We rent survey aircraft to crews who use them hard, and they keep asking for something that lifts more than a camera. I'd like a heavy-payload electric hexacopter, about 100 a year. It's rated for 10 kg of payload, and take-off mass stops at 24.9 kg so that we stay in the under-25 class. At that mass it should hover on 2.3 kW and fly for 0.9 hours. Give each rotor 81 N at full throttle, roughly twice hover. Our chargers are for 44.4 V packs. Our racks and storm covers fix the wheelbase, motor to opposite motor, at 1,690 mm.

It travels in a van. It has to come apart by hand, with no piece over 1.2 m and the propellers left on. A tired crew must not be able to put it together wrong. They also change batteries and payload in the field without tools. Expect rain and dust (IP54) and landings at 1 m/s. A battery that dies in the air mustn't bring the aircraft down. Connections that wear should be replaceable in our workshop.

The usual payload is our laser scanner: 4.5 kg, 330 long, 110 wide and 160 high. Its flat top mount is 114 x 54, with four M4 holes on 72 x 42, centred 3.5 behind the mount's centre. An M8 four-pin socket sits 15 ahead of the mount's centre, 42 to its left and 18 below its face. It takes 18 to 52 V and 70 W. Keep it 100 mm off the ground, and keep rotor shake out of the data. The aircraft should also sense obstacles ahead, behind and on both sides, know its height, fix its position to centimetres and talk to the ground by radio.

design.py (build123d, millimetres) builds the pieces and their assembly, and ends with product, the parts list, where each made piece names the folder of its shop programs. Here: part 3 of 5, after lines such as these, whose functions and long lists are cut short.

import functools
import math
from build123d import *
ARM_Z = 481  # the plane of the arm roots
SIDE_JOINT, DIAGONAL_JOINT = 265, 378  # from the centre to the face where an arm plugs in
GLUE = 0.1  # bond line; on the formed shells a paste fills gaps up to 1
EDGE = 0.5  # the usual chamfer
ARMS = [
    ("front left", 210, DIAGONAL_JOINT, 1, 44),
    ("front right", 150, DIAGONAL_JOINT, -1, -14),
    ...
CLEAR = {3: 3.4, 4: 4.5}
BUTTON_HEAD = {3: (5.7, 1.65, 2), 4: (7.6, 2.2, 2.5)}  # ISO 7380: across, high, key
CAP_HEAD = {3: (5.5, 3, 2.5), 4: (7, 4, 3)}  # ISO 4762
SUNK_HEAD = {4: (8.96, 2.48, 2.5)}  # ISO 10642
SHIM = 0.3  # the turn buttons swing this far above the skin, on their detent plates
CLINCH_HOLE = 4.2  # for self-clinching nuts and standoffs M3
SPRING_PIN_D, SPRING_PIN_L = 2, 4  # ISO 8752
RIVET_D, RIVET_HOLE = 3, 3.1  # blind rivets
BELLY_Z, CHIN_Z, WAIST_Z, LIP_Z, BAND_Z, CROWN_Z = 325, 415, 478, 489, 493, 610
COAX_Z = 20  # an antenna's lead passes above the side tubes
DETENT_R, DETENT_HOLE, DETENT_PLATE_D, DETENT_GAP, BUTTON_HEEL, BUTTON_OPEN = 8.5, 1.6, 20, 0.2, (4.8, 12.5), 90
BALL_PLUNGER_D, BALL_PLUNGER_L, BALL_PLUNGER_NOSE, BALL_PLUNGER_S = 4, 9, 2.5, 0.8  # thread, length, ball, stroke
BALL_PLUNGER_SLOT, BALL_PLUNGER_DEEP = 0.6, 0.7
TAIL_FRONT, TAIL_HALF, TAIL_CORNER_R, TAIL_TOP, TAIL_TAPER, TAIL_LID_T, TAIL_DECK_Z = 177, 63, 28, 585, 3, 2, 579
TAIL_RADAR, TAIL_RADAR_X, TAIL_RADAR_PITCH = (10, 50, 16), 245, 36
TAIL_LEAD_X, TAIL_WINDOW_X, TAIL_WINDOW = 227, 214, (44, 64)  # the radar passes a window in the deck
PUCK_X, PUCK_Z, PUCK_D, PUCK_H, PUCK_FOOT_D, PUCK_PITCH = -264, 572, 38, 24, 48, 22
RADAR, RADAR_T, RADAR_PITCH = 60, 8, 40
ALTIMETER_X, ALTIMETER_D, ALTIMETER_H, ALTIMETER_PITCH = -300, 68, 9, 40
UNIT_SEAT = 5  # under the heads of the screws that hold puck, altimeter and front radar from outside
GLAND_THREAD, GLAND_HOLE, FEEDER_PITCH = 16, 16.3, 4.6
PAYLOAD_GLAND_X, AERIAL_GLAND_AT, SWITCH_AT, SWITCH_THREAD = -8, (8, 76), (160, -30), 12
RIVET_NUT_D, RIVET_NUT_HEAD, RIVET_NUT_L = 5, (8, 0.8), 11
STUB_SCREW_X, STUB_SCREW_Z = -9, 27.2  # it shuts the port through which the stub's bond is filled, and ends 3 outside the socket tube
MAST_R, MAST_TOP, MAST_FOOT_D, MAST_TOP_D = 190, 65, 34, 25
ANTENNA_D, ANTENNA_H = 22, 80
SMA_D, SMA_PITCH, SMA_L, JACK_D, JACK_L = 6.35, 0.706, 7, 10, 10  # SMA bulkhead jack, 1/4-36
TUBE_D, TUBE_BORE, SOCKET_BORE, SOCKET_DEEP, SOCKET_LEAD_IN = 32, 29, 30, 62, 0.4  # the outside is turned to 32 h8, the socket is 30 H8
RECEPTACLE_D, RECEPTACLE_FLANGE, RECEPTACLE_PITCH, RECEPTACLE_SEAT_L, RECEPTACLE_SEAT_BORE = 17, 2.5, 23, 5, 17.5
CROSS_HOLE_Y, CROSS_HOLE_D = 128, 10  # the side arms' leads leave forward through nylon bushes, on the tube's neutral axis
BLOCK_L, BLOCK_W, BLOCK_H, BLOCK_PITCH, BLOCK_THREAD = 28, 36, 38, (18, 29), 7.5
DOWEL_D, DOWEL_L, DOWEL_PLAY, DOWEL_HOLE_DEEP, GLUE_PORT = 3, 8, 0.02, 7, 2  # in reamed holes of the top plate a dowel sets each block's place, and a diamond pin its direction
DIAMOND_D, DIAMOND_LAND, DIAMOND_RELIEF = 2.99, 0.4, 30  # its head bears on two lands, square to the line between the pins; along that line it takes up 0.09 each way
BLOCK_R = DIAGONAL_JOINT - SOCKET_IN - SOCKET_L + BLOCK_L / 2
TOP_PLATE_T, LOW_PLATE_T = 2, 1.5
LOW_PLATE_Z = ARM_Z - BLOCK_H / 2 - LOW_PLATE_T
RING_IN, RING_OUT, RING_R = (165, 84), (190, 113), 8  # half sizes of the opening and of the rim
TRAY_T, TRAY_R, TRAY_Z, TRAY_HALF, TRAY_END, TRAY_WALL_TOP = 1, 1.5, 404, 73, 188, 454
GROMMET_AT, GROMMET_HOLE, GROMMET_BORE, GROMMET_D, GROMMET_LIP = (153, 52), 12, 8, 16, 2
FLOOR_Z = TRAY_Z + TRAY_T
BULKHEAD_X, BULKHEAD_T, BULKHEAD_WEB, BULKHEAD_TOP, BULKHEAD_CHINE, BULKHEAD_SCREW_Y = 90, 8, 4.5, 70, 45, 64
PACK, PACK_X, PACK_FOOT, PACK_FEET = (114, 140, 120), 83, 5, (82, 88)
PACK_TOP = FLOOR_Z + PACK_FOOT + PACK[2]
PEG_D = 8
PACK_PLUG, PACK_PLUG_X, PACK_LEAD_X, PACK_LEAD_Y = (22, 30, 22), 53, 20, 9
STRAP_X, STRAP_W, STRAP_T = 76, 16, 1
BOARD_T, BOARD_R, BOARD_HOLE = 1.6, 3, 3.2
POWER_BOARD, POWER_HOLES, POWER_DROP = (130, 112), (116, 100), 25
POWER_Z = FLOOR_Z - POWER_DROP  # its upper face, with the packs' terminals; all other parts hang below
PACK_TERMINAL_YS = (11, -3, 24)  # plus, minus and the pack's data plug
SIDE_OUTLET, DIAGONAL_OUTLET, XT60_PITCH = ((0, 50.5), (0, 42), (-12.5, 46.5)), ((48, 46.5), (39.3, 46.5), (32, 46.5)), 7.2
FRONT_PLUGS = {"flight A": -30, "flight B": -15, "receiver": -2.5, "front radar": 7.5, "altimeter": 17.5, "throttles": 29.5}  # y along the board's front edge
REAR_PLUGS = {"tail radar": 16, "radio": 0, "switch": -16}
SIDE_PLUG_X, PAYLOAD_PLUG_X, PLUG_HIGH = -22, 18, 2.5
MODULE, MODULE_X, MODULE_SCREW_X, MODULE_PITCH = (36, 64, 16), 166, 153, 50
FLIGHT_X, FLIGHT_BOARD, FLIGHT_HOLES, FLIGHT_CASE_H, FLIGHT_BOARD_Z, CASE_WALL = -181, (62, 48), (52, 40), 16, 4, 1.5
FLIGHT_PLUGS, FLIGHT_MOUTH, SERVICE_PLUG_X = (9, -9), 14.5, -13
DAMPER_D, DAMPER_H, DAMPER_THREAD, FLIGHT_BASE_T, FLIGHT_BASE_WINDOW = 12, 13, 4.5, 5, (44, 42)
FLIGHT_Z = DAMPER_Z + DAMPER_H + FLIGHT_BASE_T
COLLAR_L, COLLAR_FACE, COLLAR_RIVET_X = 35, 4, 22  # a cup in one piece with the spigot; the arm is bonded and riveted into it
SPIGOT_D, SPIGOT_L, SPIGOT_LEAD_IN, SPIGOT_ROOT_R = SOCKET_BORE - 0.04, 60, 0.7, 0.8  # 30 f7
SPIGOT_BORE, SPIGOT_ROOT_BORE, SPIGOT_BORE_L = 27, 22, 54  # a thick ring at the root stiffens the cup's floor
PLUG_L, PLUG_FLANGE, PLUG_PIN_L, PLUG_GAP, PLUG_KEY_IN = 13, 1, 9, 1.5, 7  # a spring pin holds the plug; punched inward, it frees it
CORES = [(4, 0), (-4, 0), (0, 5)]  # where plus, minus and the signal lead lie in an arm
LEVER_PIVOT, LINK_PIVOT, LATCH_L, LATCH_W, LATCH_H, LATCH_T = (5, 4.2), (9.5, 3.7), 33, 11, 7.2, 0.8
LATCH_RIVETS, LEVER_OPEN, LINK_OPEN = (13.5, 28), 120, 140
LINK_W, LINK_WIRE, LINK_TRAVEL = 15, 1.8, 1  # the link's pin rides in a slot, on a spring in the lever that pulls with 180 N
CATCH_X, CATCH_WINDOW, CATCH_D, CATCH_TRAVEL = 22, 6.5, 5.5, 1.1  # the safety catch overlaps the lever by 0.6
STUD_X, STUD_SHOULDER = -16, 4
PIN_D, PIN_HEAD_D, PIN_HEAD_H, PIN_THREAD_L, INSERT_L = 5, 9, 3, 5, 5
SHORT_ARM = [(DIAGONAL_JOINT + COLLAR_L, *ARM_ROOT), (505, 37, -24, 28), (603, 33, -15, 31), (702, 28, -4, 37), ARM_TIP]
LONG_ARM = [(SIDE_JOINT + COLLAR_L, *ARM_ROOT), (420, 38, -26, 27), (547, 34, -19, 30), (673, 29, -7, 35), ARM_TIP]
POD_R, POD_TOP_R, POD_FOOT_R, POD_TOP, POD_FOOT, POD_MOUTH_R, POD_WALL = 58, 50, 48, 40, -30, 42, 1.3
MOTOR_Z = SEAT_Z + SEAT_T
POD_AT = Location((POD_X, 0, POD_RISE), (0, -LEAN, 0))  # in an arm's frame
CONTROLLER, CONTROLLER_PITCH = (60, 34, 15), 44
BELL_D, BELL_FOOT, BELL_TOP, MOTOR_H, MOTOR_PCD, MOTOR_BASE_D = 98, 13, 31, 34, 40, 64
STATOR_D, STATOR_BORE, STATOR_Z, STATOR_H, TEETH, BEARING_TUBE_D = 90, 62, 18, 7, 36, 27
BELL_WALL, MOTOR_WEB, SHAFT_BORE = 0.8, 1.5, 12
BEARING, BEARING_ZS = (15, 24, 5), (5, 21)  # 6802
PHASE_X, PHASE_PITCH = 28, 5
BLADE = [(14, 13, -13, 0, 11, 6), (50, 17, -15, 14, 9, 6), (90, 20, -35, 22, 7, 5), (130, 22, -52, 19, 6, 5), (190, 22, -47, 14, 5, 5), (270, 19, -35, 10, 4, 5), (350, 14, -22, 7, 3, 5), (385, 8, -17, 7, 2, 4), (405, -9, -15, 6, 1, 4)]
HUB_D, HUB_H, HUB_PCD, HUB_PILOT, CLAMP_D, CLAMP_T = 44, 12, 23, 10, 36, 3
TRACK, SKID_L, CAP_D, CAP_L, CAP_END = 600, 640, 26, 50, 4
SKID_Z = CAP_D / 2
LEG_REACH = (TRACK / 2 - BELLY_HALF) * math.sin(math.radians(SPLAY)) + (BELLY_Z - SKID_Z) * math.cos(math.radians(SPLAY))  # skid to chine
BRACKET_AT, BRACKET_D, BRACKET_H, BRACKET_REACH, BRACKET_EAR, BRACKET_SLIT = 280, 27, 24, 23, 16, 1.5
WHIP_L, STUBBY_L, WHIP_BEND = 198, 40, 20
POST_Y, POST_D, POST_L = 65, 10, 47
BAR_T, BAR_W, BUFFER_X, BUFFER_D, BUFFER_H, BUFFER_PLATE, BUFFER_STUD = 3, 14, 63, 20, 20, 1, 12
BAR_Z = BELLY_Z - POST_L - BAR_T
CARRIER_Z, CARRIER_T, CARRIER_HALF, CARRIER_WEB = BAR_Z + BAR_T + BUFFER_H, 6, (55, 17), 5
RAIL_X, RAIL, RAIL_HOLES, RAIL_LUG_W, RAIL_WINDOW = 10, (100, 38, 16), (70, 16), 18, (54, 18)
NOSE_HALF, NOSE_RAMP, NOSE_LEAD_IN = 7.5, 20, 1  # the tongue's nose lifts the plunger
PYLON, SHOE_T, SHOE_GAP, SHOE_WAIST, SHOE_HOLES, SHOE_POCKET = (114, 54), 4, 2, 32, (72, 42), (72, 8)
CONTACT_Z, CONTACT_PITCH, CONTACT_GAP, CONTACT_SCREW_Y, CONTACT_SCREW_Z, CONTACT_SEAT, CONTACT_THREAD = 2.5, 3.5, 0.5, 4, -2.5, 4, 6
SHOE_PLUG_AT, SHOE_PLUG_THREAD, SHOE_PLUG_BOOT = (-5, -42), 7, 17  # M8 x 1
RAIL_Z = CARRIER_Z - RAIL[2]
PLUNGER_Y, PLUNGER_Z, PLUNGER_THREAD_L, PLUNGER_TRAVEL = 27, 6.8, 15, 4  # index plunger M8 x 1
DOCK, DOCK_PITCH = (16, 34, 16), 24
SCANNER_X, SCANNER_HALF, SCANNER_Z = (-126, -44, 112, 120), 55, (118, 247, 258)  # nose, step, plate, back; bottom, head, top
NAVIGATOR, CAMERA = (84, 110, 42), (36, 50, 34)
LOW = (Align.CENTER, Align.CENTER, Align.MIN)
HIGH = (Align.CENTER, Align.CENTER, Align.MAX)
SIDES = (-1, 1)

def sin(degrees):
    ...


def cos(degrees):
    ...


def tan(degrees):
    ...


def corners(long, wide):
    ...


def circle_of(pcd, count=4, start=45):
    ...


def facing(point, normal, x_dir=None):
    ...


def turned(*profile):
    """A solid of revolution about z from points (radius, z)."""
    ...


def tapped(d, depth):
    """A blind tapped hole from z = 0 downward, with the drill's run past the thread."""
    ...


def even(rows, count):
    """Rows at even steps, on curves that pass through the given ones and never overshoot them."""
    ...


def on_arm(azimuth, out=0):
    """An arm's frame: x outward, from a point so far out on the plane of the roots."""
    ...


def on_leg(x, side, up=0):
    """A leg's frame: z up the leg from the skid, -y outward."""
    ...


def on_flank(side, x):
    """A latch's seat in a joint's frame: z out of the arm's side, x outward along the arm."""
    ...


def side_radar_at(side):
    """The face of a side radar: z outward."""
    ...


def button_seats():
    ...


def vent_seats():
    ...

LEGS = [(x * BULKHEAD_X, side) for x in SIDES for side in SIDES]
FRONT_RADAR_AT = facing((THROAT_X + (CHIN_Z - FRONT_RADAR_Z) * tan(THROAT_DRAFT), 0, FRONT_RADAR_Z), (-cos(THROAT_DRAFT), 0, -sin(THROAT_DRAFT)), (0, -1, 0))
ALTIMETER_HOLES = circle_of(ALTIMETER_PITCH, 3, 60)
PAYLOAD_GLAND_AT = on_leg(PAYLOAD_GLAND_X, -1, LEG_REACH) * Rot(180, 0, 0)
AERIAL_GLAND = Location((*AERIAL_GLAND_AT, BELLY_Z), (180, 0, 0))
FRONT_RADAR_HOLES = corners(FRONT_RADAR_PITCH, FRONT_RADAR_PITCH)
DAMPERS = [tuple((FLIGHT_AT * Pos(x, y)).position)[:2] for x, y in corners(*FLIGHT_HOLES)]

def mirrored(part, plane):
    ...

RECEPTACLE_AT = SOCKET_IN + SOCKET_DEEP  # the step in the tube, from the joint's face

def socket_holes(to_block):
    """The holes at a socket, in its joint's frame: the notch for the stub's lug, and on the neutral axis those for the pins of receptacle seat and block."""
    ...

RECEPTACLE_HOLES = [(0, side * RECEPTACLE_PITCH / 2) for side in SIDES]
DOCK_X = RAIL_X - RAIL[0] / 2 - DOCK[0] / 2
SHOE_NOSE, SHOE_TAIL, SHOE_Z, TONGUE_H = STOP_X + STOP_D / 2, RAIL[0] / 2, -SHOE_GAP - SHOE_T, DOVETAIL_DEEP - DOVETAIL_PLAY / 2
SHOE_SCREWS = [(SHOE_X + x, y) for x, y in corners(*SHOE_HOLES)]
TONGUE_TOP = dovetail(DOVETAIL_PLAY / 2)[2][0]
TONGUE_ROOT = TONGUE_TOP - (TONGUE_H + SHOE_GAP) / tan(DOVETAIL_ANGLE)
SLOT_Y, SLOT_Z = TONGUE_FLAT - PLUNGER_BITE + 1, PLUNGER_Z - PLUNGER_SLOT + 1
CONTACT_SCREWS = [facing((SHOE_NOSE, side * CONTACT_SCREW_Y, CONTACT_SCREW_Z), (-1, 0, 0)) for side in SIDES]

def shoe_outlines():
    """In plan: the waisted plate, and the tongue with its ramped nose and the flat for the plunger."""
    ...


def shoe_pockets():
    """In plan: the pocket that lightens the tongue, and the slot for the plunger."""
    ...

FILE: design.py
def make_payload_shoe():
    (plate, tongue), (pocket, slot) = shoe_outlines(), shoe_pockets()
    with BuildPart() as shoe:
        with BuildSketch(Plane.YZ):
            Polygon((-TONGUE_ROOT, -SHOE_GAP), (TONGUE_ROOT, -SHOE_GAP), (TONGUE_TOP, TONGUE_H), (-TONGUE_TOP, TONGUE_H), align=None)
        extrude(amount=RAIL[0], both=True)
        extrude(tongue, RAIL[2], both=True, mode=Mode.INTERSECT)
        chamfer(shoe.edges().group_by(Axis.X)[0].sort_by(Axis.Z)[-1], NOSE_LEAD_IN)
        extrude(Pos(0, 0, -SHOE_GAP) * pocket, RAIL[2], mode=Mode.SUBTRACT)
        extrude(Pos(0, 0, SLOT_Z) * slot, RAIL[2], mode=Mode.SUBTRACT)
        extrude(Pos(0, 0, SHOE_Z) * plate, SHOE_T)
        with Locations(*[(x, y, -SHOE_GAP) for x, y in SHOE_SCREWS]):
            CounterSinkHole(CLEAR[4] / 2, SUNK_HEAD[4][0] / 2, SHOE_T, 90)
        add([at * tapped(3, CONTACT_THREAD) for at in CONTACT_SCREWS], mode=Mode.SUBTRACT)
    return shoe.part


# ================================================================ bought parts
def threaded(d, length):
    return [(0, -length), (0.38 * d, -length), (d / 2, 0.12 * d - length), (d / 2, 0)]


def keyed(solid, top, key, deep):
    with BuildPart() as screw:
        add(solid)
        with BuildSketch(Plane.XY.offset(top)):
            RegularPolygon(key / 2, 6, major_radius=False)
        extrude(amount=-deep, mode=Mode.SUBTRACT)
    return screw.part


@functools.cache
def make_button_screw(d, length):
    across, high, key = BUTTON_HEAD[d]
    with BuildPart() as screw:
        with BuildSketch(Plane.XZ):
            with BuildLine():
                Polyline((0.65 * key, high), (0, high), *threaded(d, length), (across / 2, 0), (across / 2, 0.15 * high))
                RadiusArc((across / 2, 0.15 * high), (0.65 * key, high), -0.55 * across)
            make_face()
        revolve()
    return keyed(screw.part, high, key, 0.6 * high)

@functools.cache
def make_cap_screw(d, length):
    across, high, key = CAP_HEAD[d]
    return keyed(turned(*threaded(d, length), (across / 2, 0), (across / 2, 0.9 * high), (0.45 * across, high), (0, high)), high, key, 0.55 * high)


def make_sunk_screw(d, length):
    across, high, key = SUNK_HEAD[d]
    return keyed(turned(*threaded(d, length)[:-1], (d / 2, -high), (across / 2, 0), (0, 0)), 0, key, 0.6 * high)


def make_shoulder_screw(shoulder):
    r, top = PIN_HEAD_D / 2, shoulder + PIN_HEAD_H
    return keyed(turned(*threaded(4, PIN_THREAD_L), (PIN_D / 2, 0), (PIN_D / 2, shoulder), (r, shoulder), (r, top - 0.5), (r - 0.5, top), (0, top)), top, 2.5, 2)


def sleeve(bore, outside, z0, z1):
    return turned((bore / 2, z0), (outside / 2, z0), (outside / 2, z1), (bore / 2, z1))


def nut(d, across, high, collar=0):
    with BuildPart() as body:
        with BuildSketch():
            RegularPolygon(across / 2, 6, major_radius=False)
        extrude(amount=high)
        if collar:
            Cylinder(across / 2 - 0.2, high + collar, align=LOW)
        Hole(d / 2)
    return body.part


def make_strip(size):
    with BuildPart() as strip:
        Box(*size)
    return strip.part


def make_o_ring(bore, cord):
    with BuildPart() as ring:
        Torus((bore + cord) / 2, cord / 2)
    return ring.part


def make_bond_nut():
    top = PIN_THREAD_L + 1
    return turned((2, 0), (5, 0), (5, 0.8), (3, 0.8), (3, top + 1), (0, top + 1), (0, top), (2, top))


def make_rivet_nut():
    """Its end is closed; the collar that setting folds behind the sheet is left off."""
    r, (across, high), end = RIVET_NUT_D / 2, RIVET_NUT_HEAD, -RIVET_NUT_L
    return turned((0, end), (r - EDGE, end), (r, end + EDGE), (r, 0), (across / 2, 0), (across / 2, high), (1.85, high), (1.85, -3), (1.5, -3), (1.5, end + 1.5), (0, end + 1.5))


def make_clinch_nut():
    return turned((1.5, -0.9), (CLINCH_HOLE / 2, -0.9), (CLINCH_HOLE / 2, 0), (3.15, 0), (3.15, 1.5), (1.5, 1.5))


def make_grommet():
    bore, groove, r, top = GROMMET_BORE / 2, GROMMET_HOLE / 2, GROMMET_D / 2, TRAY_T + GROMMET_LIP
    return turned((bore, -GROMMET_LIP), (r - 1, -GROMMET_LIP), (r, 0), (groove, 0), (groove, TRAY_T), (r, TRAY_T), (r - 1, top), (bore, top))


def make_tube_bush():
    bore, shank, flange = GROMMET_BORE / 2, (CROSS_HOLE_D - GLUE) / 2, 6.5
    return turned((bore, -3), (shank, -3), (shank, 0), (flange, 0), (flange, 1), (bore + EDGE, 1), (bore, 1 - EDGE))


def make_dowel(d, length):
    r, end = d / 2, d / 10
    return turned((0, 0), (r - end, 0), (r, end), (r, length - end), (r - end, length), (0, length))


def make_diamond_pin():
    """A dowel whose head is relieved on four flats, which leave a land toward +x and one toward -x."""
    land = math.sqrt(DIAMOND_D**2 - DIAMOND_LAND**2) / 2
    across = DIAMOND_LAND / 2 + land * tan(DIAMOND_RELIEF)
    along = across / tan(DIAMOND_RELIEF)
    with BuildPart() as pin:
        add(make_dowel(DOWEL_D, DOWEL_L))
        with BuildSketch(mode=Mode.PRIVATE) as head:
            Circle(DIAMOND_D / 2)
            Polygon((along, 0), (0, across), (-along, 0), (0, -across), align=None, mode=Mode.INTERSECT)
        with BuildSketch(Plane.XY.offset(DOWEL_L)):
            Circle(DOWEL_D)
            add(head.sketch, mode=Mode.SUBTRACT)
        extrude(amount=-TOP_PLATE_T, mode=Mode.SUBTRACT)
    return pin.part


def make_spring_pin():
    """Pressed into its hole, from z = 0 downward."""
    r, wall = SPRING_PIN_D / 2, 0.4
    with BuildPart() as pin:
        add(turned((r - wall, 0), (r - wall, -SPRING_PIN_L), (r - wall / 2, -SPRING_PIN_L), (r, wall - SPRING_PIN_L), (r, -wall), (r - wall / 2, 0)))
        with Locations((0, -r)):
            Box(0.24, SPRING_PIN_D, SPRING_PIN_L, align=HIGH, mode=Mode.SUBTRACT)
    return pin.part


def make_blind_rivet():
    """With its mandrel; the bulb that setting swells behind the wall is left off."""
    r, head, crown, end = RIVET_D / 2, 3.15, 1.3, -8
    return turned((0, end), (r - 0.3, end), (r, end + 0.3), (r, 0), (head, 0), (head, 0.45), (2, crown - 0.25), (1, crown), (1, 0.4), (0, 0.4))


def make_ball_plunger_body():
    r = BALL_PLUNGER_NOSE / 2
    lip = 0.12 * r
    mouth = math.sqrt(r * r - max(0, r - BALL_PLUNGER_S - lip) ** 2) + 0.02
    with BuildPart() as body:
        with Locations((0, 0, -BALL_PLUNGER_L / 2)):
            Cylinder(BALL_PLUNGER_D / 2, BALL_PLUNGER_L)
        chamfer(body.edges().filter_by(GeomType.CIRCLE), 0.08 * BALL_PLUNGER_D)
        with Locations((0, 0, -lip / 2)):
            Cylinder(mouth, lip, mode=Mode.SUBTRACT)  # rolled in, keeps the ball
        with Locations((0, 0, -lip - 0.3 * BALL_PLUNGER_L)):
            Cylinder(r + 0.05, 0.6 * BALL_PLUNGER_L, mode=Mode.SUBTRACT)  # room for the spring
        with Locations((0, 0, BALL_PLUNGER_DEEP / 2 - BALL_PLUNGER_L)):
            Box(2 * BALL_PLUNGER_D, BALL_PLUNGER_SLOT, BALL_PLUNGER_DEEP, mode=Mode.SUBTRACT)
    return body.part


def make_ball_plunger_ball():
    with BuildPart() as ball:
        with Locations((0, 0, BALL_PLUNGER_S - BALL_PLUNGER_NOSE / 2)):
            Sphere(BALL_PLUNGER_NOSE / 2)
    return ball.part


def across(point):
    """A pivot of a latch: z across it."""
    return Location((point[0], 0, point[1]), (90, 0, 0))


def make_latch_base():
    wide, ear = LATCH_W - 2 * LATCH_T - 0.4, 2
    with BuildPart() as base:
        with BuildSketch(Plane.XZ):
            with Locations(LEVER_PIVOT):
                Circle(ear)
                Rectangle(2 * ear, LEVER_PIVOT[1], align=(Align.CENTER, Align.MAX))
        extrude(amount=wide / 2, both=True)
        Box(LATCH_L, wide - 2 * LATCH_T, LATCH_H, align=LOW, mode=Mode.SUBTRACT)
        with Locations((LEVER_PIVOT[0] - ear, 0)):
            Box(LATCH_L - LEVER_PIVOT[0] + 1, wide, LATCH_T, align=(Align.MIN, Align.CENTER, Align.MIN))
        with Locations(across(LEVER_PIVOT)):
            Cylinder(ear / 2, LATCH_W)
        with Locations(*[(x, 0, LATCH_T) for x in LATCH_RIVETS]):
            Hole(RIVET_HOLE / 2, LATCH_T)
    return base.part


def make_latch_lever():
    """A channel; the link's pull holds its sides down on the collar."""
    (x, z), inside = LEVER_PIVOT, LATCH_W - 2 * LATCH_T
    with BuildPart() as lever:
        with BuildSketch(Plane.XZ):
            Polygon((x, 2 * z - LATCH_H), (LATCH_RIVETS[0], 0), (CATCH_X, 0), (LATCH_L, LATCH_H - 2), (LATCH_L, LATCH_H), (x, LATCH_H), align=None)
            with Locations(LEVER_PIVOT):
                Circle(LATCH_H - z)
        extrude(amount=LATCH_W / 2, both=True)
        Box(3 * LATCH_L, inside, LATCH_H - LATCH_T, align=LOW, mode=Mode.SUBTRACT)
        Box(2 * (x + 2), inside, LATCH_H, align=LOW, mode=Mode.SUBTRACT)
        with Locations((CATCH_X, 0, LATCH_H)):
            Hole(CATCH_WINDOW / 2, 2 * LATCH_T)
        with BuildSketch(Plane.XZ):
            with Locations(LEVER_PIVOT):
                Circle(1.03)
            with Locations(LINK_PIVOT):
                SlotCenterToCenter(2 * LINK_TRAVEL, LINK_WIRE + 0.06)
        extrude(amount=LATCH_W, both=True, mode=Mode.SUBTRACT)
    return lever.part


def make_latch_link():
    """A loop of wire: its nose lies on the stub, behind the stud."""
    y, reach, drop = (LINK_W - LINK_WIRE) / 2, LINK_PIVOT[0] - STUD_X + (PIN_D + LINK_WIRE) / 2, LINK_PIVOT[1] - LINK_WIRE / 2
    lie = Plane(Location((LINK_PIVOT[0], 0, LINK_PIVOT[1]), (0, -math.degrees(math.atan2(drop, reach)), 0)))
    with BuildPart() as link:
        with BuildLine(lie) as wire:
            FilletPolyline((1, -y), (-math.hypot(reach, drop), -y), (-math.hypot(reach, drop), y), (1, y), radius=y - 1)
        with BuildSketch(Plane(wire.line @ 0, z_dir=wire.line % 0)):
            Circle(LINK_WIRE / 2)
        sweep()
        with Locations(across(LINK_PIVOT)):
            Cylinder(LINK_WIRE / 2 - 0.01, 2 * y)
    return link.part


def make_latch_catch():
    """A sprung button on the base: its head snaps over the rim of the lever's window, and a thumb slides it back."""
    r, top = CATCH_D / 2, LATCH_H + 0.03
    with BuildPart() as catch:
        with Locations((CATCH_X + CATCH_TRAVEL, 0)):
            add(turned((0, LATCH_T), (r / 2, LATCH_T), (r / 2, top), (r, top), (r - 0.7, top + 0.7), (0, top + 0.7)))
    return catch.part


def box_unit(size, radius, holes=(), deep=5, top=False):
    """A sealed module that stands on z = 0, with M3 holes in its bottom or its top."""
    with BuildPart() as unit:
        with BuildSketch():
            RectangleRounded(size[0], size[1], radius)
        extrude(amount=size[2])
        chamfer(unit.edges().group_by(Axis.Z)[0 if top else -1], 0.8)
        for x, y in holes:
            with Locations((x, y, size[2] * top)):
                Hole(3 / 2, deep)
    return unit.part


def finned(unit, size, pitch, through=()):
    with BuildPart() as cooled:
        add(unit)
        with Locations((0, 0, size[2])):
            with GridLocations(0, pitch, 1, 7):
                Box(size[0] - 20, pitch / 2, 2, align=HIGH, mode=Mode.SUBTRACT)
        for point in through:
            with Locations(point):
                Hole(CLEAR[3] / 2, size[2])
    return cooled.part


def outside_unit(body, high, holes, rivet_nuts=True):
    """It is screwed on from its face, so that it comes off with the shell shut."""
    with BuildPart() as unit:
        add(body)
        with Locations(*[(x, y, high) for x, y in holes]):
            CounterBoreHole(CLEAR[3] / 2, BUTTON_HEAD[3][0] / 2 + 0.3, high - UNIT_SEAT, high)
        if rivet_nuts:  # room for their heads
            with Locations(*holes):
                Hole(RIVET_NUT_HEAD[0] / 2 + 0.3, RIVET_NUT_HEAD[1])
    return unit.part


RADAR_HOLES = corners(RADAR_PITCH, RADAR_PITCH)
PUCK_HOLES, TAIL_RADAR_HOLES, DOCK_HOLES = ([(0, side * pitch / 2) for side in SIDES] for pitch in (PUCK_PITCH, TAIL_RADAR_PITCH, DOCK_PITCH))
MODULE_HOLES = [(MODULE_SCREW_X - MODULE_X, side * MODULE_PITCH / 2) for side in SIDES]
CONTROLLER_HOLES = [(side * CONTROLLER_PITCH / 2, 0) for side in SIDES]


def make_altimeter():
    r = ALTIMETER_D / 2
    return outside_unit(turned((0, 0), (r, 0), (r, ALTIMETER_H - 2), (r - 2, ALTIMETER_H), (0, ALTIMETER_H)), ALTIMETER_H, ALTIMETER_HOLES)


def make_front_radar():
    return outside_unit(box_unit((RADAR, RADAR, RADAR_T), 3), RADAR_T, FRONT_RADAR_HOLES)


def make_compass_puck():
    r, h = PUCK_D / 2, PUCK_H
    return outside_unit(turned((0, 0), (r, 0), (r, h / 2 - 2), (r - 1.5, h / 2 - 1), (r - 1.5, h / 2 + 1), (r - 0.5, h / 2 + 2), (r - 1, h - 2), (r - 3, h), (0, h)), h, PUCK_HOLES, rivet_nuts=False)


def make_antenna_jack():
    return turned((0, -JACK_L), (JACK_D / 2, -JACK_L), (JACK_D / 2, 0), (SMA_D / 2, 0), (SMA_D / 2, SMA_L), (0, SMA_L))


def make_stub_antenna():
    r = ANTENNA_D / 2
    return turned((0, SMA_L + 1), (SMA_D / 2, SMA_L + 1), (SMA_D / 2, 0), (r, 0), (r, ANTENNA_H - 1.5), (r - 1.5, ANTENNA_H), (0, ANTENNA_H))


def make_aerial(length):
    """A rubber aerial whose knuckle is set so that it hangs nearly plumb."""
    knuckle = 22
    with BuildPart() as aerial:
        add(turned((0, SMA_L + 1), (SMA_D / 2, SMA_L + 1), (SMA_D / 2, 0), (6.5, 0), (6.5, knuckle - 6), (4, knuckle - 3), (0, knuckle - 3)))
        with Locations((0, 0, knuckle)):
            Sphere(6)
        with Locations(Location((0, 0, knuckle), (WHIP_BEND, 0, 0))):
            add(turned((0, 0), (5, 0), (5, 0.2 * length), (3.5, 0.25 * length), (3, 0.7 * length), (2, 0.72 * length), (2, length), (0, length)))
    return aerial.part


def make_gland(across, high, thread, cable, places):
    """Tightened on its cables."""
    r, dome = GLAND_THREAD / 2, across / 2 - 0.2
    with BuildPart() as gland:
        add(turned((0, -thread), (r, -thread), (r, 6), (dome, 7), (dome, high - 5), (r - 2, high), (0, high)))
        add(nut(GLAND_THREAD - 1, across, 5))
        with Locations(*places):
            Hole(cable / 2, high)
    return gland.part


def make_power_switch():
    r = SWITCH_THREAD / 2
    return turned((0, -23), (r - 3, -23), (r - 3, -18), (r - 1, -18), (r - 1, -12), (r, -12), (r, 0), (r + 1, 0), (r + 0.7, 1.5), (r - 1.5, 1.5), (r - 1.5, 1.8), (0, 1.8))


def make_damper():
    with BuildPart() as damper:
        Cylinder(DAMPER_D / 2, DAMPER_H, align=LOW)
        with Locations((0, 0, 0), (0, 0, DAMPER_H)):
            Hole(3 / 2, DAMPER_THREAD)
    return damper.part


def make_battery():
    with BuildPart() as pack:
        with Locations((0, 0, PACK_FOOT)):
            Box(*PACK, align=LOW)
        fillet(pack.edges(), 4)
        with Locations(*corners(*PACK_FEET)):
            Cylinder(PEG_D, PACK_FOOT + 1, align=LOW)
            Cylinder(PEG_D / 2, 2 * TRAY_T, align=HIGH)
        with Locations((PACK_PLUG_X - PACK_X, 0, PACK_FOOT + PACK[2])):  # the socket
            Box(PACK_PLUG[0] - 8, PACK_PLUG[1] - 4, 12, align=HIGH, mode=Mode.SUBTRACT)
        with Locations(*[(PACK[0] / 2 - 22, side * 32, PACK_FOOT + PACK[2]) for side in SIDES]):  # finger grips
            Box(18, 44, 12, align=HIGH, mode=Mode.SUBTRACT)
    return pack.part


def make_battery_plug():
    with BuildPart() as plug:
        add(box_unit(PACK_PLUG, 3))
        Box(PACK_PLUG[0] - 8 + 0.06, PACK_PLUG[1] - 4, 11, align=HIGH)  # grips the socket
    return plug.part


def make_battery_strap():
    top, wall_top = PACK_TOP - TRAY_Z, TRAY_WALL_TOP - TRAY_Z
    with BuildPart() as strap:
        with BuildSketch(Plane.YZ):
            for grow, mode in ((STRAP_T, Mode.ADD), (0, Mode.SUBTRACT)):
                half = [(TRAY_HALF + grow, -grow), (TRAY_HALF + grow, wall_top + 2), (PACK[1] / 2 + grow, top + grow)]
                with BuildSketch(mode=mode) as loop:
                    Polygon(*half, *[(-y, z) for y, z in reversed(half)], align=None)
                    fillet([v for v in loop.vertices() if abs(v.Y - wall_top) > 5], TRAY_R + TRAY_T + grow)
        extrude(amount=STRAP_W / 2, both=True)
    return strap.part


CONTACTS = [*((at, 3.5) for at in CORES[:2]), *(((x, y), 1) for x in (-2, 2) for y in (-6, 6))]  # place and diameter: two for power, four for signals


def make_arm_plug():
    """Its flange lies on the spigot's end, at z = 0."""
    with BuildPart() as plug:
        Cylinder(SPIGOT_BORE / 2 - GLUE / 2, PLUG_L, align=LOW)
        Cylinder(SPIGOT_D / 2 - SPIGOT_LEAD_IN, PLUG_FLANGE, align=HIGH)
        with Locations(facing((SPIGOT_BORE / 2, 0, PLUG_KEY_IN), (1, 0, 0))):  # deep enough to swallow the pin that holds it
            Hole(SPRING_PIN_D / 2, SPRING_PIN_L + 1)
        for (x, y), d in CONTACTS:
            with Locations((x, y, -PLUG_FLANGE)):
                add(turned((0, 0), (0, -PLUG_PIN_L), (d / 4, -PLUG_PIN_L), (d / 2, d / 2 - PLUG_PIN_L), (d / 2, 0)))
    return plug.part


def make_arm_receptacle():
    """Its flange lies on the step in the tube and on its seat, at z = 0; its contacts float by 0.3."""
    face = RECEPTACLE_AT - SPIGOT_L - PLUG_FLANGE - PLUG_GAP
    body, flange = RECEPTACLE_D / 2, SOCKET_BORE / 2 - GLUE
    with BuildPart() as receptacle:
        add(turned((0, -PLUG_L), (body - EDGE, -PLUG_L), (body, EDGE - PLUG_L), (body, 0), (flange, 0), (flange, RECEPTACLE_FLANGE), (body, RECEPTACLE_FLANGE), (body, face), (0, face)))
        with Locations(*RECEPTACLE_HOLES):
            Hole(CLEAR[3] / 2)
        for (x, y), d in CONTACTS:
            with Locations((x, y, face)):
                CounterSinkHole(d / 2 + 0.02, d / 2 + 0.7, PLUG_PIN_L, 90)
    return receptacle.part


def make_motor_base():
    """A foot, the bearings' tube, and a spoked wheel that carries the stator."""
    seat, tube, top = BEARING[1] / 2, BEARING_TUBE_D / 2, BEARING_ZS[1] + BEARING[2]
    low, high = BEARING_ZS[0] + BEARING[2], BEARING_ZS[1]
    with BuildPart() as base:
        add(turned((seat, 0), (MOTOR_BASE_D / 2, 0), (MOTOR_BASE_D / 2, MOTOR_WEB), (tube, MOTOR_WEB), (tube, top), (seat, top), (seat, high), (seat - 1.2, high), (seat - 1.2, low), (seat, low)))
        with BuildSketch(Plane.XY.offset(STATOR_Z)):
            Circle(STATOR_BORE / 2)
            Circle(STATOR_BORE / 2 - MOTOR_WEB, mode=Mode.SUBTRACT)
            with PolarLocations((tube + STATOR_BORE / 2 - MOTOR_WEB) / 2, 6):
                Rectangle(STATOR_BORE / 2 - tube, 2 * MOTOR_WEB)
        extrude(amount=STATOR_H)
        with Locations(*circle_of(MOTOR_PCD)):
            Cylinder(4, 8, align=LOW)
            Hole(4 / 2, 6.5)
    return base.part


def make_motor_stator():
    """A thin yoke and its teeth, each with its winding."""
    tooth = 11
    with BuildPart() as stator:
        with BuildSketch(Plane.XY.offset(STATOR_Z)):
            Circle(STATOR_D / 2 - tooth)
            with PolarLocations((STATOR_D - tooth) / 2 - 0.4, TEETH):
                Rectangle(tooth + 0.6, 4.8)
            Circle(STATOR_BORE / 2, mode=Mode.SUBTRACT)
        extrude(amount=STATOR_H)
    return stator.part


def make_motor_bell():
    """A thin spoked bell on a hollow shaft; the ring of steel and magnets is as high as the stator."""
    r, shaft, gap, skirt = BELL_D / 2, BEARING[0] / 2, STATOR_D / 2 + 0.4, BELL_D / 2 - BELL_WALL
    hub, under, ring = BEARING_ZS[1] + BEARING[2], BELL_TOP - MOTOR_WEB, STATOR_Z + STATOR_H
    with BuildPart() as bell:
        retainer = [(SHAFT_BORE / 2, 2), (shaft + 1.4, 2), (shaft + 1.4, BEARING_ZS[0]), (shaft, BEARING_ZS[0])]
        inside = [(shaft, hub), (shaft + 1.4, hub), (shaft + 1.4, hub + 1), (HUB_PCD / 2 + 3.5, hub + 1), (HUB_PCD / 2 + 3.5, under), (skirt, under), (skirt, ring), (gap, ring), (gap, STATOR_Z), (skirt, STATOR_Z), (skirt, BELL_FOOT)]
        crown = [(r, BELL_TOP - 1), (r - 1, BELL_TOP), (CLAMP_D / 2, BELL_TOP), (CLAMP_D / 2 - 1, MOTOR_H), (HUB_PILOT / 2, MOTOR_H), (HUB_PILOT / 2, MOTOR_H + 6), (3, MOTOR_H + 6), (3, MOTOR_H - 2), (SHAFT_BORE / 2, MOTOR_H - 3)]
        add(turned(*retainer, *inside, (r, BELL_FOOT), *crown))
        with BuildSketch(Plane.XY.offset(under - 1)) as windows:  # air passes between six spokes
            Circle(gap - 3)
            Circle(CLAMP_D / 2 + 6, mode=Mode.SUBTRACT)
            for angle in (0, 60, 120):
                Rectangle(BELL_D, 12, rotation=angle, mode=Mode.SUBTRACT)
            fillet(windows.vertices(), 2.5)
        extrude(amount=6, mode=Mode.SUBTRACT)
        with Locations(*[(x, y, MOTOR_H) for x, y in circle_of(HUB_PCD)]):
            Hole(4 / 2, 6.5)
    return bell.part


@functools.cache
def make_anticlockwise_propeller():
    with BuildPart() as blade:
        for radius, lead, trail, angle, thick, high in even(BLADE, 19):
            chord = lead - trail
            with BuildSketch(Plane.YZ.offset(radius)):
                with BuildLine():
                    def at(back, up):
                        y = lead - back * chord
                        return y, high + y * tan(angle) + up * thick

                    Spline(at(1, 0), at(0.65, 0.42), at(0.3, 0.55), at(0.06, 0.32), at(0, 0), at(0.06, -0.26), at(0.3, -0.4), at(0.65, -0.26), at(1, -0.1))
                    Line(at(1, -0.1), at(1, 0))
                make_face()
        loft()
    with BuildPart() as propeller:
        Cylinder(HUB_D / 2, HUB_H, align=LOW)
        chamfer(propeller.edges().filter_by(GeomType.CIRCLE), 1.5)
        with PolarLocations(0, 2):
            add(blade.part)
        Hole(HUB_PILOT / 2 + 0.03, 2 * HUB_H)
        with Locations(*circle_of(HUB_PCD)):
            Hole(4.2 / 2, 2 * HUB_H)
    return propeller.part


def make_clockwise_propeller():
    return mirrored(make_anticlockwise_propeller(), Plane.XZ)


def make_buffer_plate():
    r = BUFFER_D / 2 - 0.3
    return turned(*threaded(4, BUFFER_STUD), (r, 0), (r, BUFFER_PLATE), (0, BUFFER_PLATE))


def make_buffer_rubber():
    with BuildPart() as rubber:
        with Locations((0, 0, BUFFER_H / 2)):
            Cylinder(BUFFER_D / 2, BUFFER_H - 2 * BUFFER_PLATE)
    return rubber.part


def make_plunger_body():
    with BuildPart() as body:
        add(sleeve(4.06, 8, -PLUNGER_THREAD_L, 0))
        add(nut(4.06, 10, 5))
    return body.part


def make_plunger_pin():
    tip = -PLUNGER_THREAD_L - PLUNGER_TRAVEL
    return turned((0, tip), (1.4, tip), (2, tip + 1.2), (2, 5.3), (5.6, 5.3), (5.6, 11), (9, 15), (9, 18), (5, 22), (0, 22.3))


PAD_X = CONTACT_GAP - RAIL[0] / 2


def make_contact_block():
    """An insulator on the shoe's nose, in the rail's frame: it passes under the stop pin, and its four pads meet the connector's pins."""
    pad = 0.2
    with BuildPart() as block:
        with Locations((SHOE_NOSE, 0, SHOE_Z)):
            Box(SHOE_NOSE - PAD_X - pad, 2 * NOSE_HALF, 2 * CONTACT_Z - SHOE_Z, align=(Align.MAX, Align.CENTER, Align.MIN))
        with Locations(*[at * Pos(0, 0, SHOE_NOSE - PAD_X) for at in CONTACT_SCREWS]):
            CounterBoreHole(CLEAR[3] / 2, BUTTON_HEAD[3][0] / 2 + 0.1, SHOE_NOSE - PAD_X - CONTACT_SEAT)
        with BuildSketch(Plane((PAD_X, 0, CONTACT_Z), x_dir=(0, 1, 0), z_dir=(1, 0, 0))):
            with GridLocations(CONTACT_PITCH, 0, 4, 1):
                Rectangle(CONTACT_PITCH - 1, CONTACT_PITCH)
        extrude(amount=pad)
    return block.part


SHOE_LEAD_Z = RAIL_Z + SHOE_Z / 2


def make_shoe_plug():
    """An angled plug on the scanner's top, its boot toward the nose."""
    boot = SHOE_LEAD_Z - SCANNER_Z[2]
    with BuildPart() as plug:
        add(turned(*threaded(8, SHOE_PLUG_THREAD - 1), (5, 0), (5, 8), (4.5, 8.5), (4.5, boot + 3), (3.5, boot + 4), (0, boot + 4)))
        with Locations(facing((0, 0, boot), (-1, 0, 0))):
            Cone(3.4, 2.8, SHOE_PLUG_BOOT, align=LOW)
    return plug.part


def make_payload_connector():
    """Its four sprung pins are drawn pressed in by the pads of the contact block."""
    with BuildPart() as dock:
        add(box_unit(DOCK, 2, DOCK_HOLES, 6, top=True))
        with BuildSketch(Plane((DOCK[0] / 2, 0, CONTACT_Z), x_dir=(0, 1, 0), z_dir=(1, 0, 0))):
            with GridLocations(CONTACT_PITCH, 0, 4, 1):
                Circle(0.75)
        extrude(amount=CONTACT_GAP)
    return dock.part


def make_scanner():
    """The laser scanner, its heights counted from the floor: a head with a window, a finned body, a pylon with four tapped holes, and a socket for power and data."""
    (nose, step, plate, _), (bottom, head, top) = SCANNER_X, SCANNER_Z
    with BuildPart() as scanner:
        with BuildSketch(Plane.XZ):
            Polygon((nose, bottom), (plate, bottom), (plate, top), (step, top), (step, head), (nose, head), align=None)
        extrude(amount=SCANNER_HALF, both=True)
        chamfer(scanner.edges(), 2)
        with Locations(*[(step + 34, side * SCANNER_HALF, bottom + 38 + 10 * k) for side in SIDES for k in range(8)]):
            Box(76, 6, 4, mode=Mode.SUBTRACT)
        with Locations(((nose + step) / 2, 0, bottom)):
            Box(50, 2 * SCANNER_HALF - 20, 4, mode=Mode.SUBTRACT)
        with Locations((RAIL_X, 0, top)):
            Box(*PYLON, RAIL_Z + SHOE_Z - top, align=LOW)
        with Locations(*[(RAIL_X + x, y, RAIL_Z + SHOE_Z) for x, y in SHOE_SCREWS]):
            Hole(4 / 2, 2 * SHOE_T)  # M4
        with Locations((*SHOE_PLUG_AT, top)):
            Hole(8 / 2, SHOE_PLUG_THREAD)
    return scanner.part


def make_scanner_back():
    """Its grey parts: the back plate, and the navigation unit that stands out behind."""
    (_, _, plate, rear), (bottom, head, _) = SCANNER_X, SCANNER_Z
    with BuildPart() as unit:
        with Locations(((plate + rear) / 2, 0, bottom)):
            Box(rear - plate, 2 * SCANNER_HALF, head - bottom, align=LOW)
        with Locations((rear + NAVIGATOR[0] / 2, 0, head - 9)):
            Box(*NAVIGATOR, align=HIGH)
            with Locations((14, 0)):
                Box(26, 40, 12, align=LOW)
            with Locations((-10, -SCANNER_HALF, -8)):
                Box(36, 3, 7, mode=Mode.SUBTRACT)
        with Locations((rear, -6, bottom + 28)):
            Box(4, 26, 30, mode=Mode.SUBTRACT)
    return unit.part


def make_scanner_camera():
    with BuildPart() as camera:
        Box(*CAMERA, align=HIGH)
        chamfer(camera.edges().filter_by(Axis.Z), 3)
        with Locations((0, 0, -CAMERA[2])):
            Cylinder(14, 5, align=HIGH)
        with Locations(Location((0, -CAMERA[1] / 2, -CAMERA[2] / 2), (90, 0, 0))):
            Cylinder(5, 6)
    return camera.part


def make_scanner_plug():
    return turned((0, 0), (7, 0), (7, 10), (5, 11), (5, 38), (3, 44), (0, 44))


# ================================================================ wiring
UP, DOWN, AFT, FORE = (0, 0, 1), (0, 0, -1), (1, 0, 0), (-1, 0, 0)
HERE = Location()
CORE_KINDS = [(3.5, "red rubber"), (3.5, "black rubber"), (3, "grey rubber")]  # 14 AWG plus and minus; screened throttle line and CAN pair
PACK_KINDS = [(5.5, "red rubber"), (5.5, "black rubber"), (3, "grey rubber")]  # 8 AWG plus and minus; data pair
SIGNAL, COAX, FEEDER, PHASE, PAYLOAD_LEAD = ((d, "black rubber") for d in (3, 2.5, 4, 3, 6))  # the phases are 16 AWG
CORE_BEND, PHASE_BEND, FEEDER_BEND, SIGNAL_BEND = 11, 9.5, 13, 10
IN_GROMMET = [(-0.9, 1.9), (-0.9, -1.9), (2, 0)]  # plus, minus and signal lead
PLUG_Z, DUCT_Z, LOOP_Z = POWER_Z - BOARD_T - PLUG_HIGH, BELLY_Z + 37, BELLY_Z + 18  # the power board's plugs, the harness under the tray, the arm leads under their plugs


def way(at, x, y, z):
    """A direction given in a frame."""
    return tuple(round(v, 6) for v in (at * Pos(x, y, z)).position - at.position)


def spot(at, x=0, y=0, z=0):
    return tuple(round(v, 3) for v in (at * Pos(x, y, z)).position)


def via(at, point, heading):
    return spot(at, *point), way(at, *heading)


def path(at, start, heading, radius, *moves):
    """Stations from a start: a number is a straight run, a heading a quarter turn onto it."""
    stations = [(Vector(start), Vector(heading))]
    for move in moves:
        point, heading = stations[-1]
        if isinstance(move, tuple):
            onto = Vector(move).normalized()
            stations += [(point + (heading * sin(a) + onto * (1 - cos(a))) * radius, heading * cos(a) + onto * sin(a)) for a in (45, 90)]
        else:
            stations.append((point + heading * move, heading))
    return [via(at, point, heading) for point, heading in stations]


def cable(kind, body, *stations):
    return {"d": kind[0], "finish": kind[1], "through": [[body, list(point), list(heading)] for point, heading in stations]}


def arm_outlet(azimuth, joint):
    """Where an arm's XT60 socket, fuse and signal socket lie on the power board."""
    sx, sy = math.copysign(1, cos(azimuth)), math.copysign(1, sin(azimuth))
    return [(x, sy * y) for x, y in SIDE_OUTLET] if joint == SIDE_JOINT else [(sx * x, sy * y) for x, y in DIAGONAL_OUTLET]


def arm_pads(azimuth, joint):
    """Where its plus, minus and signal lead plug in."""
    (x, y), _, signal = arm_outlet(azimuth, joint)
    dx, dy = (XT60_PITCH / 2, 0) if joint == SIDE_JOINT else (0, math.copysign(XT60_PITCH / 2, y))
    return [(x + dx, y + dy), (x - dx, y - dy), signal]

def arm_cables(name, azimuth, joint):
    arm, body = on_arm(azimuth), f"{name} arm"
    pod_at, sx, sy = arm * POD_AT, math.copysign(1, cos(azimuth)), math.copysign(1, sin(azimuth))
    rows, terminals, out = (LONG_ARM if joint == SIDE_JOINT else SHORT_ARM)[1:-1], POD_FOOT + CONTROLLER[2], []
    for k, (kind, (y, z), (px, py)) in enumerate(zip(CORE_KINDS, CORES, arm_pads(azimuth, joint))):
        start = via(arm, (joint - RECEPTACLE_AT - PLUG_L, y, z), FORE)
        if joint == SIDE_JOINT:
            x, onto = -sy * y, Vector(0.6, -0.8 * sy)
            run = path(HERE, (x, sy * (CROSS_HOLE_Y + CORE_BEND) + IN_GROMMET[k][1], ARM_Z + IN_GROMMET[k][0]), (0, -sy, 0), CORE_BEND, FORE, 10 + x + z, DOWN, 70)
            run.append(((px - 30, sy * 96, LOOP_Z + 8), (0.3, -sy, -0.45)))
        else:
            hx, hy, onto = sx * (GROMMET_AT[0] + IN_GROMMET[k][0]), sy * (GROMMET_AT[1] + IN_GROMMET[k][1]), Vector(-sx, 0)
            run = [via(arm, (BLOCK_R - BLOCK_L / 2, y, z), FORE), ((hx + sx * (1 - y * sx * sy / 2), hy + sy * 22, ARM_Z + z - 4), (-0.2 * sx, -0.85 * sy, -0.45)), ((hx, hy, ARM_Z - 36), DOWN)]
            run += [((hx, hy, TRAY_Z - 6), DOWN), ((sx * (BULKHEAD_X + 6), py, DUCT_Z + 3), (-sx, 0, -0.5))]
        run += path(HERE, Vector(px, py, LOOP_Z) - onto * CORE_BEND, onto, CORE_BEND, UP, PLUG_Z - LOOP_Z - CORE_BEND)
        out.append(cable(kind, "frame", start, *run))
        inside = [via(arm, (joint + x, y, z), AFT) for x in (PLUG_L - SPIGOT_L, 2 * COLLAR_L)] + [via(arm, (x, y, z + (z0 + z1) / 2), (1, 0, 0.07)) for x, _, z0, z1 in rows[1:]]
        out.append(cable(kind, body, *inside, *path(pod_at, (-57, y, -9), AFT, CORE_BEND, UP, AFT, DOWN, CORE_BEND - 9 - terminals)))
    # The arch and the phases' loops let the lid hang 45 below the pod.
    run, rise = PHASE_X + 4 - PHASE_BEND, MOTOR_Z - terminals - 4 * PHASE_BEND
    return out + [cable(PHASE, body, *path(pod_at, (PHASE_X, k * PHASE_PITCH, terminals), UP, PHASE_BEND, FORE, run, UP, AFT, run, UP, rise)) for k in (-1, 0, 1)]


def from_board(plug):
    """A lead from the power board's front or rear edge, through the bulkhead's lower window."""
    end, y = (-1, FRONT_PLUGS[plug]) if plug in FRONT_PLUGS else (1, REAR_PLUGS[plug])
    return [((end * (POWER_BOARD[0] / 2 - 2), y, PLUG_Z), (end, 0, 0)), ((end * (BULKHEAD_X + 2), 0.6 * y, DUCT_Z), (end, -y / 120, -0.2))]


def body_cables():
    out, face_z, face_x = [], FLOOR_Z + MODULE[2] / 2, MODULE_X + MODULE[0] / 2
    for end in SIDES:
        top, plug_x, bend = PACK_TOP + PACK_PLUG[2], end * PACK_PLUG_X, (PACK_PLUG_X - PACK_LEAD_X) / 2
        for kind, y0, y1, apart in zip(PACK_KINDS, (end * PACK_LEAD_Y, -end * PACK_LEAD_Y, 0), PACK_TERMINAL_YS, (2.5, -3.5, -10)):  # the arch gives slack to pull the plug
            arch = path(HERE, (plug_x, y0, top), UP, bend, 15, (-end, 0, 0), DOWN, top + 15 - LOW_PLATE_Z)
            out.append(cable(kind, "frame", *arch, ((end * (PACK_LEAD_X + apart), (y0 + y1) / 2, TRAY_Z + 22), (0, (y1 - y0) / 45, -1)), *path(HERE, (end * PACK_LEAD_X, y1, POWER_Z + 10), DOWN, bend, 10)))
    port_z, port_y, riser = FLIGHT_Z + FLIGHT_BOARD_Z + BOARD_T + PLUG_HIGH, FLIGHT_BOARD[0] / 2 - 2, -RING_OUT[0] - 24
    aft_port, fore_port = (FLIGHT_X + x for x in FLIGHT_PLUGS)
    for plug, side, x, wide in (("flight A", -1, aft_port, 14), ("flight B", -1, fore_port, 6), ("throttles", 1, aft_port, 14)):
        foot = (riser + SIGNAL_BEND, side * (port_y + wide + SIGNAL_BEND), DUCT_Z)
        out.append(cable(SIGNAL, "frame", *from_board(plug), *path(HERE, foot, FORE, SIGNAL_BEND, UP, port_z - DUCT_Z - 2 * SIGNAL_BEND, AFT, x - riser - 2 * SIGNAL_BEND, (0, -side, 0), wide)))
    out.append(cable(SIGNAL, "frame", *from_board("front radar"), via(FRONT_RADAR_AT, (0, 0, -12), UP), via(FRONT_RADAR_AT, (0, 0, 0), UP)))
    y = FRONT_PLUGS["altimeter"]
    out.append(cable(SIGNAL, "frame", *from_board("altimeter"), ((riser + 20, y, DUCT_Z), FORE), ((riser - 4, y, DUCT_Z + 24), UP), ((riser - 4, y, CHIN_Z), UP), ((riser - 28, y, CHIN_Z + 24), FORE), ((ALTIMETER_X + 22, 0, CHIN_Z + 24), FORE), ((ALTIMETER_X, 0, CHIN_Z), DOWN)))
    for plug, end, y in (("receiver", -1, -MODULE[1] / 4), ("radio", 1, REAR_PLUGS["radio"])):
        out.append(cable(SIGNAL, "frame", *from_board(plug), ((end * (face_x - 4), y, DUCT_Z), (end, 0, 0)), ((end * (face_x + 22), y, DUCT_Z + 28), UP), ((end * face_x, y, face_z), (-end, 0, 0))))
    y = REAR_PLUGS["tail radar"]
    out.append(cable(COAX, "frame", *from_board("tail radar"), ((face_x, y, DUCT_Z), AFT), ((TAIL_LEAD_X - 14, y, DUCT_Z + 30), UP), ((TAIL_LEAD_X - 8, 0, TAIL_DECK_Z - 50), UP), ((TAIL_LEAD_X, 0, TAIL_DECK_Z - 16), (0.5, 0, 0.87)), ((TAIL_RADAR_X - TAIL_RADAR[0] / 2, 0, TAIL_DECK_Z - 7), (1, 0, 0.2))))
    out.append(cable(SIGNAL, "frame", *from_board("switch"), ((SWITCH_AT[0] - 18, SWITCH_AT[1], DUCT_Z), AFT), ((*SWITCH_AT, BELLY_Z + 23), DOWN)))
    out.append(cable(SIGNAL, "frame", *path(HERE, (fore_port, port_y, port_z), (0, 1, 0), SIGNAL_BEND, 6, FORE), ((PUCK_X + 22, 20, port_z), (-1, -1, 0)), ((PUCK_X, 0, PUCK_Z - 26), UP), ((PUCK_X, 0, PUCK_Z), UP)))
    edge = POWER_BOARD[1] / 2 - 2
    for side in SIDES:
        radar, mast, leg, jack = side_radar_at(side), on_arm(180 - 90 * side), on_leg(BULKHEAD_X, side, BRACKET_AT), -side * BRACKET_REACH
        out.append(cable(SIGNAL, "frame", ((SIDE_PLUG_X, side * edge, PLUG_Z), (0, side, 0)), ((SIDE_PLUG_X - 28, side * 88, DUCT_Z + 2), FORE), ((-BULKHEAD_X - 6, side * 88, DUCT_Z), FORE), via(radar, (0, 0, -34), UP), via(radar, (0, 0, -RADAR_T), UP)))
        out.append(cable(COAX, "frame", via(mast, (MAST_R, 0, MAST_TOP - JACK_L), DOWN), via(mast, (MAST_R, 0, COAX_Z + 14), DOWN), via(mast, (MAST_R - 14, 0, COAX_Z), FORE), via(mast, (MAST_R - 44, 0, COAX_Z), FORE), ((-24, side * 126, ARM_Z + 16), FORE), ((-110, side * 124, ARM_Z - 20), (-1, 0, -0.7)), ((-MODULE_X, side * 88, TRAY_Z + 26), (0, -side, 0)), ((-MODULE_X, side * 66, TRAY_Z + 24), (0, -side, -0.3)), ((-MODULE_X, side * MODULE[1] / 2, face_z), (0, -side, 0))))
        gx, gy = AERIAL_GLAND_AT[0], AERIAL_GLAND_AT[1] + side * FEEDER_PITCH / 2
        under = [((face_x, side * 24, face_z), AFT), ((face_x + 22, side * 28, face_z - 24), DOWN), ((face_x - 10, 50 + 34 * side, DUCT_Z + 2), (-1, 0.5, 0)), ((BULKHEAD_X + 26, 83 + 2.5 * side, DUCT_Z + 2), FORE), ((gx + 20, gy + 6, DUCT_Z + 2), (-1, -0.2, 0)), ((gx, gy, BELLY_Z + 14), DOWN), ((gx, gy, BELLY_Z - 23), DOWN)]
        across = [((gx + 24, 100, BELLY_Z - 46), (0.6, 0.8, 0))] if side > 0 else [*path(HERE, *under[-1], FEEDER_BEND, (1, -0.6, 0), UP, (0, -1, 0), 100)[1:], ((gx + 36, -94, BELLY_Z - 13), (0.5, -0.85, 0))]
        out.append(cable(FEEDER, "frame", *under, *across, via(leg, (-0.2 * jack, 26, 44), (jack, -12, 0)), via(leg, (jack, 0, BRACKET_H / 2 + 4), DOWN), via(leg, (jack, 0, JACK_L - BRACKET_H / 2), DOWN)))
    dock_z = CARRIER_Z - DOCK[2] / 2
    loop = [((-40, -120, BAR_Z - 2), (-0.8, 0.4, -0.35)), ((-78, -76, BAR_Z - 12), (-0.5, 0.85, 0)), ((-96, -26, BAR_Z), (0, 1, 0.4)), ((DOCK_X - 22, 0, dock_z), AFT), ((DOCK_X - DOCK[0] / 2, 0, dock_z), AFT)]
    out.append(cable(PAYLOAD_LEAD, "frame", ((PAYLOAD_PLUG_X, -edge, PLUG_Z - 1.5), (0, -1, 0)), ((10, -88, PLUG_Z - 6), (-0.65, -0.65, -0.4)), via(PAYLOAD_GLAND_AT, (0, 0, -10), UP), via(PAYLOAD_GLAND_AT, (0, 0, 24), UP), *loop))
    boot, block_x = SHOE_PLUG_AT[0] - SHOE_PLUG_BOOT, RAIL_X + (PAD_X + SHOE_NOSE) / 2
    out.append(cable(FEEDER, "payload", *path(HERE, (boot, SHOE_PLUG_AT[1], SHOE_LEAD_Z), FORE, boot - block_x, (0, 1, 0), block_x - boot - SHOE_PLUG_AT[1] - NOSE_HALF)))
    top, lead_x = SCANNER_Z[1] - 9, SCANNER_X[3]
    for y in (-22, 18):  # the scanner's own leads
        out.append(cable((4, "black rubber"), "payload", ((lead_x + 43, y, top + 6), FORE) if abs(y) < 19 else ((lead_x + 24, y, top), UP), ((lead_x + 4, y, SCANNER_Z[2] + 16), FORE), ((lead_x - 20, y, SCANNER_Z[2]), (-0.6, 0, -0.8))))
    return out


if __name__ == "__main__":
    AXIAL, FLIP = Plane.YZ.location, Rot(180, 0, 0)  # z along an arm; upside down
    joints = [on_arm(azimuth, joint) for _, azimuth, joint, *_ in ARMS]
    beams = [on_arm(azimuth) for _, azimuth, *_ in ARMS]
    pods = [at * POD_AT for at in beams]
    motors = [pod_at * Pos(0, 0, MOTOR_Z) for pod_at in pods]
    rotors = [motor * Rot(0, 0, arm[4]) for motor, arm in zip(motors, ARMS)]
    hubs = [rotor * Pos(0, 0, MOTOR_H) for rotor in rotors]
    latches = [at * on_flank(side, 0) for at in joints for side in SIDES]
    studs = [at * Pos(STUD_X, 0, SHIM) for at in latches]
    stub_tops = [at * Pos(STUB_SCREW_X, 0, STUB_SCREW_Z) for at in joints]
    receptacle_pins = [at * socket_holes(0)[1][0] for at in joints]
    buttons, vents, radars = button_seats(), vent_seats(), [side_radar_at(side) for side in SIDES]
    masts = [on_arm(azimuth, MAST_R) * Pos(0, 0, MAST_TOP) for _, azimuth, *_ in ARMS[4:]]
    chines = [on_leg(x, side, LEG_REACH) for x, side in LEGS]
    brackets = [on_leg(BULKHEAD_X, side, BRACKET_AT) for side in SIDES]
    aerials = [at * Pos(-side * BRACKET_REACH, 0, -BRACKET_H / 2) * FLIP for at, side in zip(brackets, SIDES)]
    ears = [at * facing((side * (BRACKET_EAR - 1), -7, 0), (0, -1, 0)) for at, side in zip(brackets, SIDES)]
    packs = [Location((end * PACK_X, 0, FLOOR_Z), (0, 0, 90 - 90 * end)) for end in SIDES]
    glands = [PAYLOAD_GLAND_AT, AERIAL_GLAND]
    buffers = [Pos(x, y, BAR_Z + BAR_T) for x, y in corners(2 * BUFFER_X, 2 * POST_Y)]
    plunger = facing((RAIL_X, PLUNGER_Y, RAIL_Z + PLUNGER_Z), (0, 1, 0), (1, 0, 0))
    flight, slide = [Pos(x, y) for x, y in DAMPERS], Pos(RAIL_X, 0, RAIL_Z)
    steps = [at * Pos(-RECEPTACLE_AT, 0) * AXIAL for at in joints]
    detents = [at * Pos(-DETENT_R, 0, SHIM) for at in buttons]
    skid_ends = {end: [facing((end * SKID_L / 2, side * TRACK / 2, SKID_Z), (-end, 0, 0)) for side in SIDES] for end in SIDES}

    m3x5, m3x8, m3x10, m3x12, m3x20, m3x25 = (make_button_screw(3, length) for length in (5, 8, 10, 12, 20, 25))
    m4x8, m4x10, m4x20 = (make_button_screw(4, length) for length in (8, 10, 20))
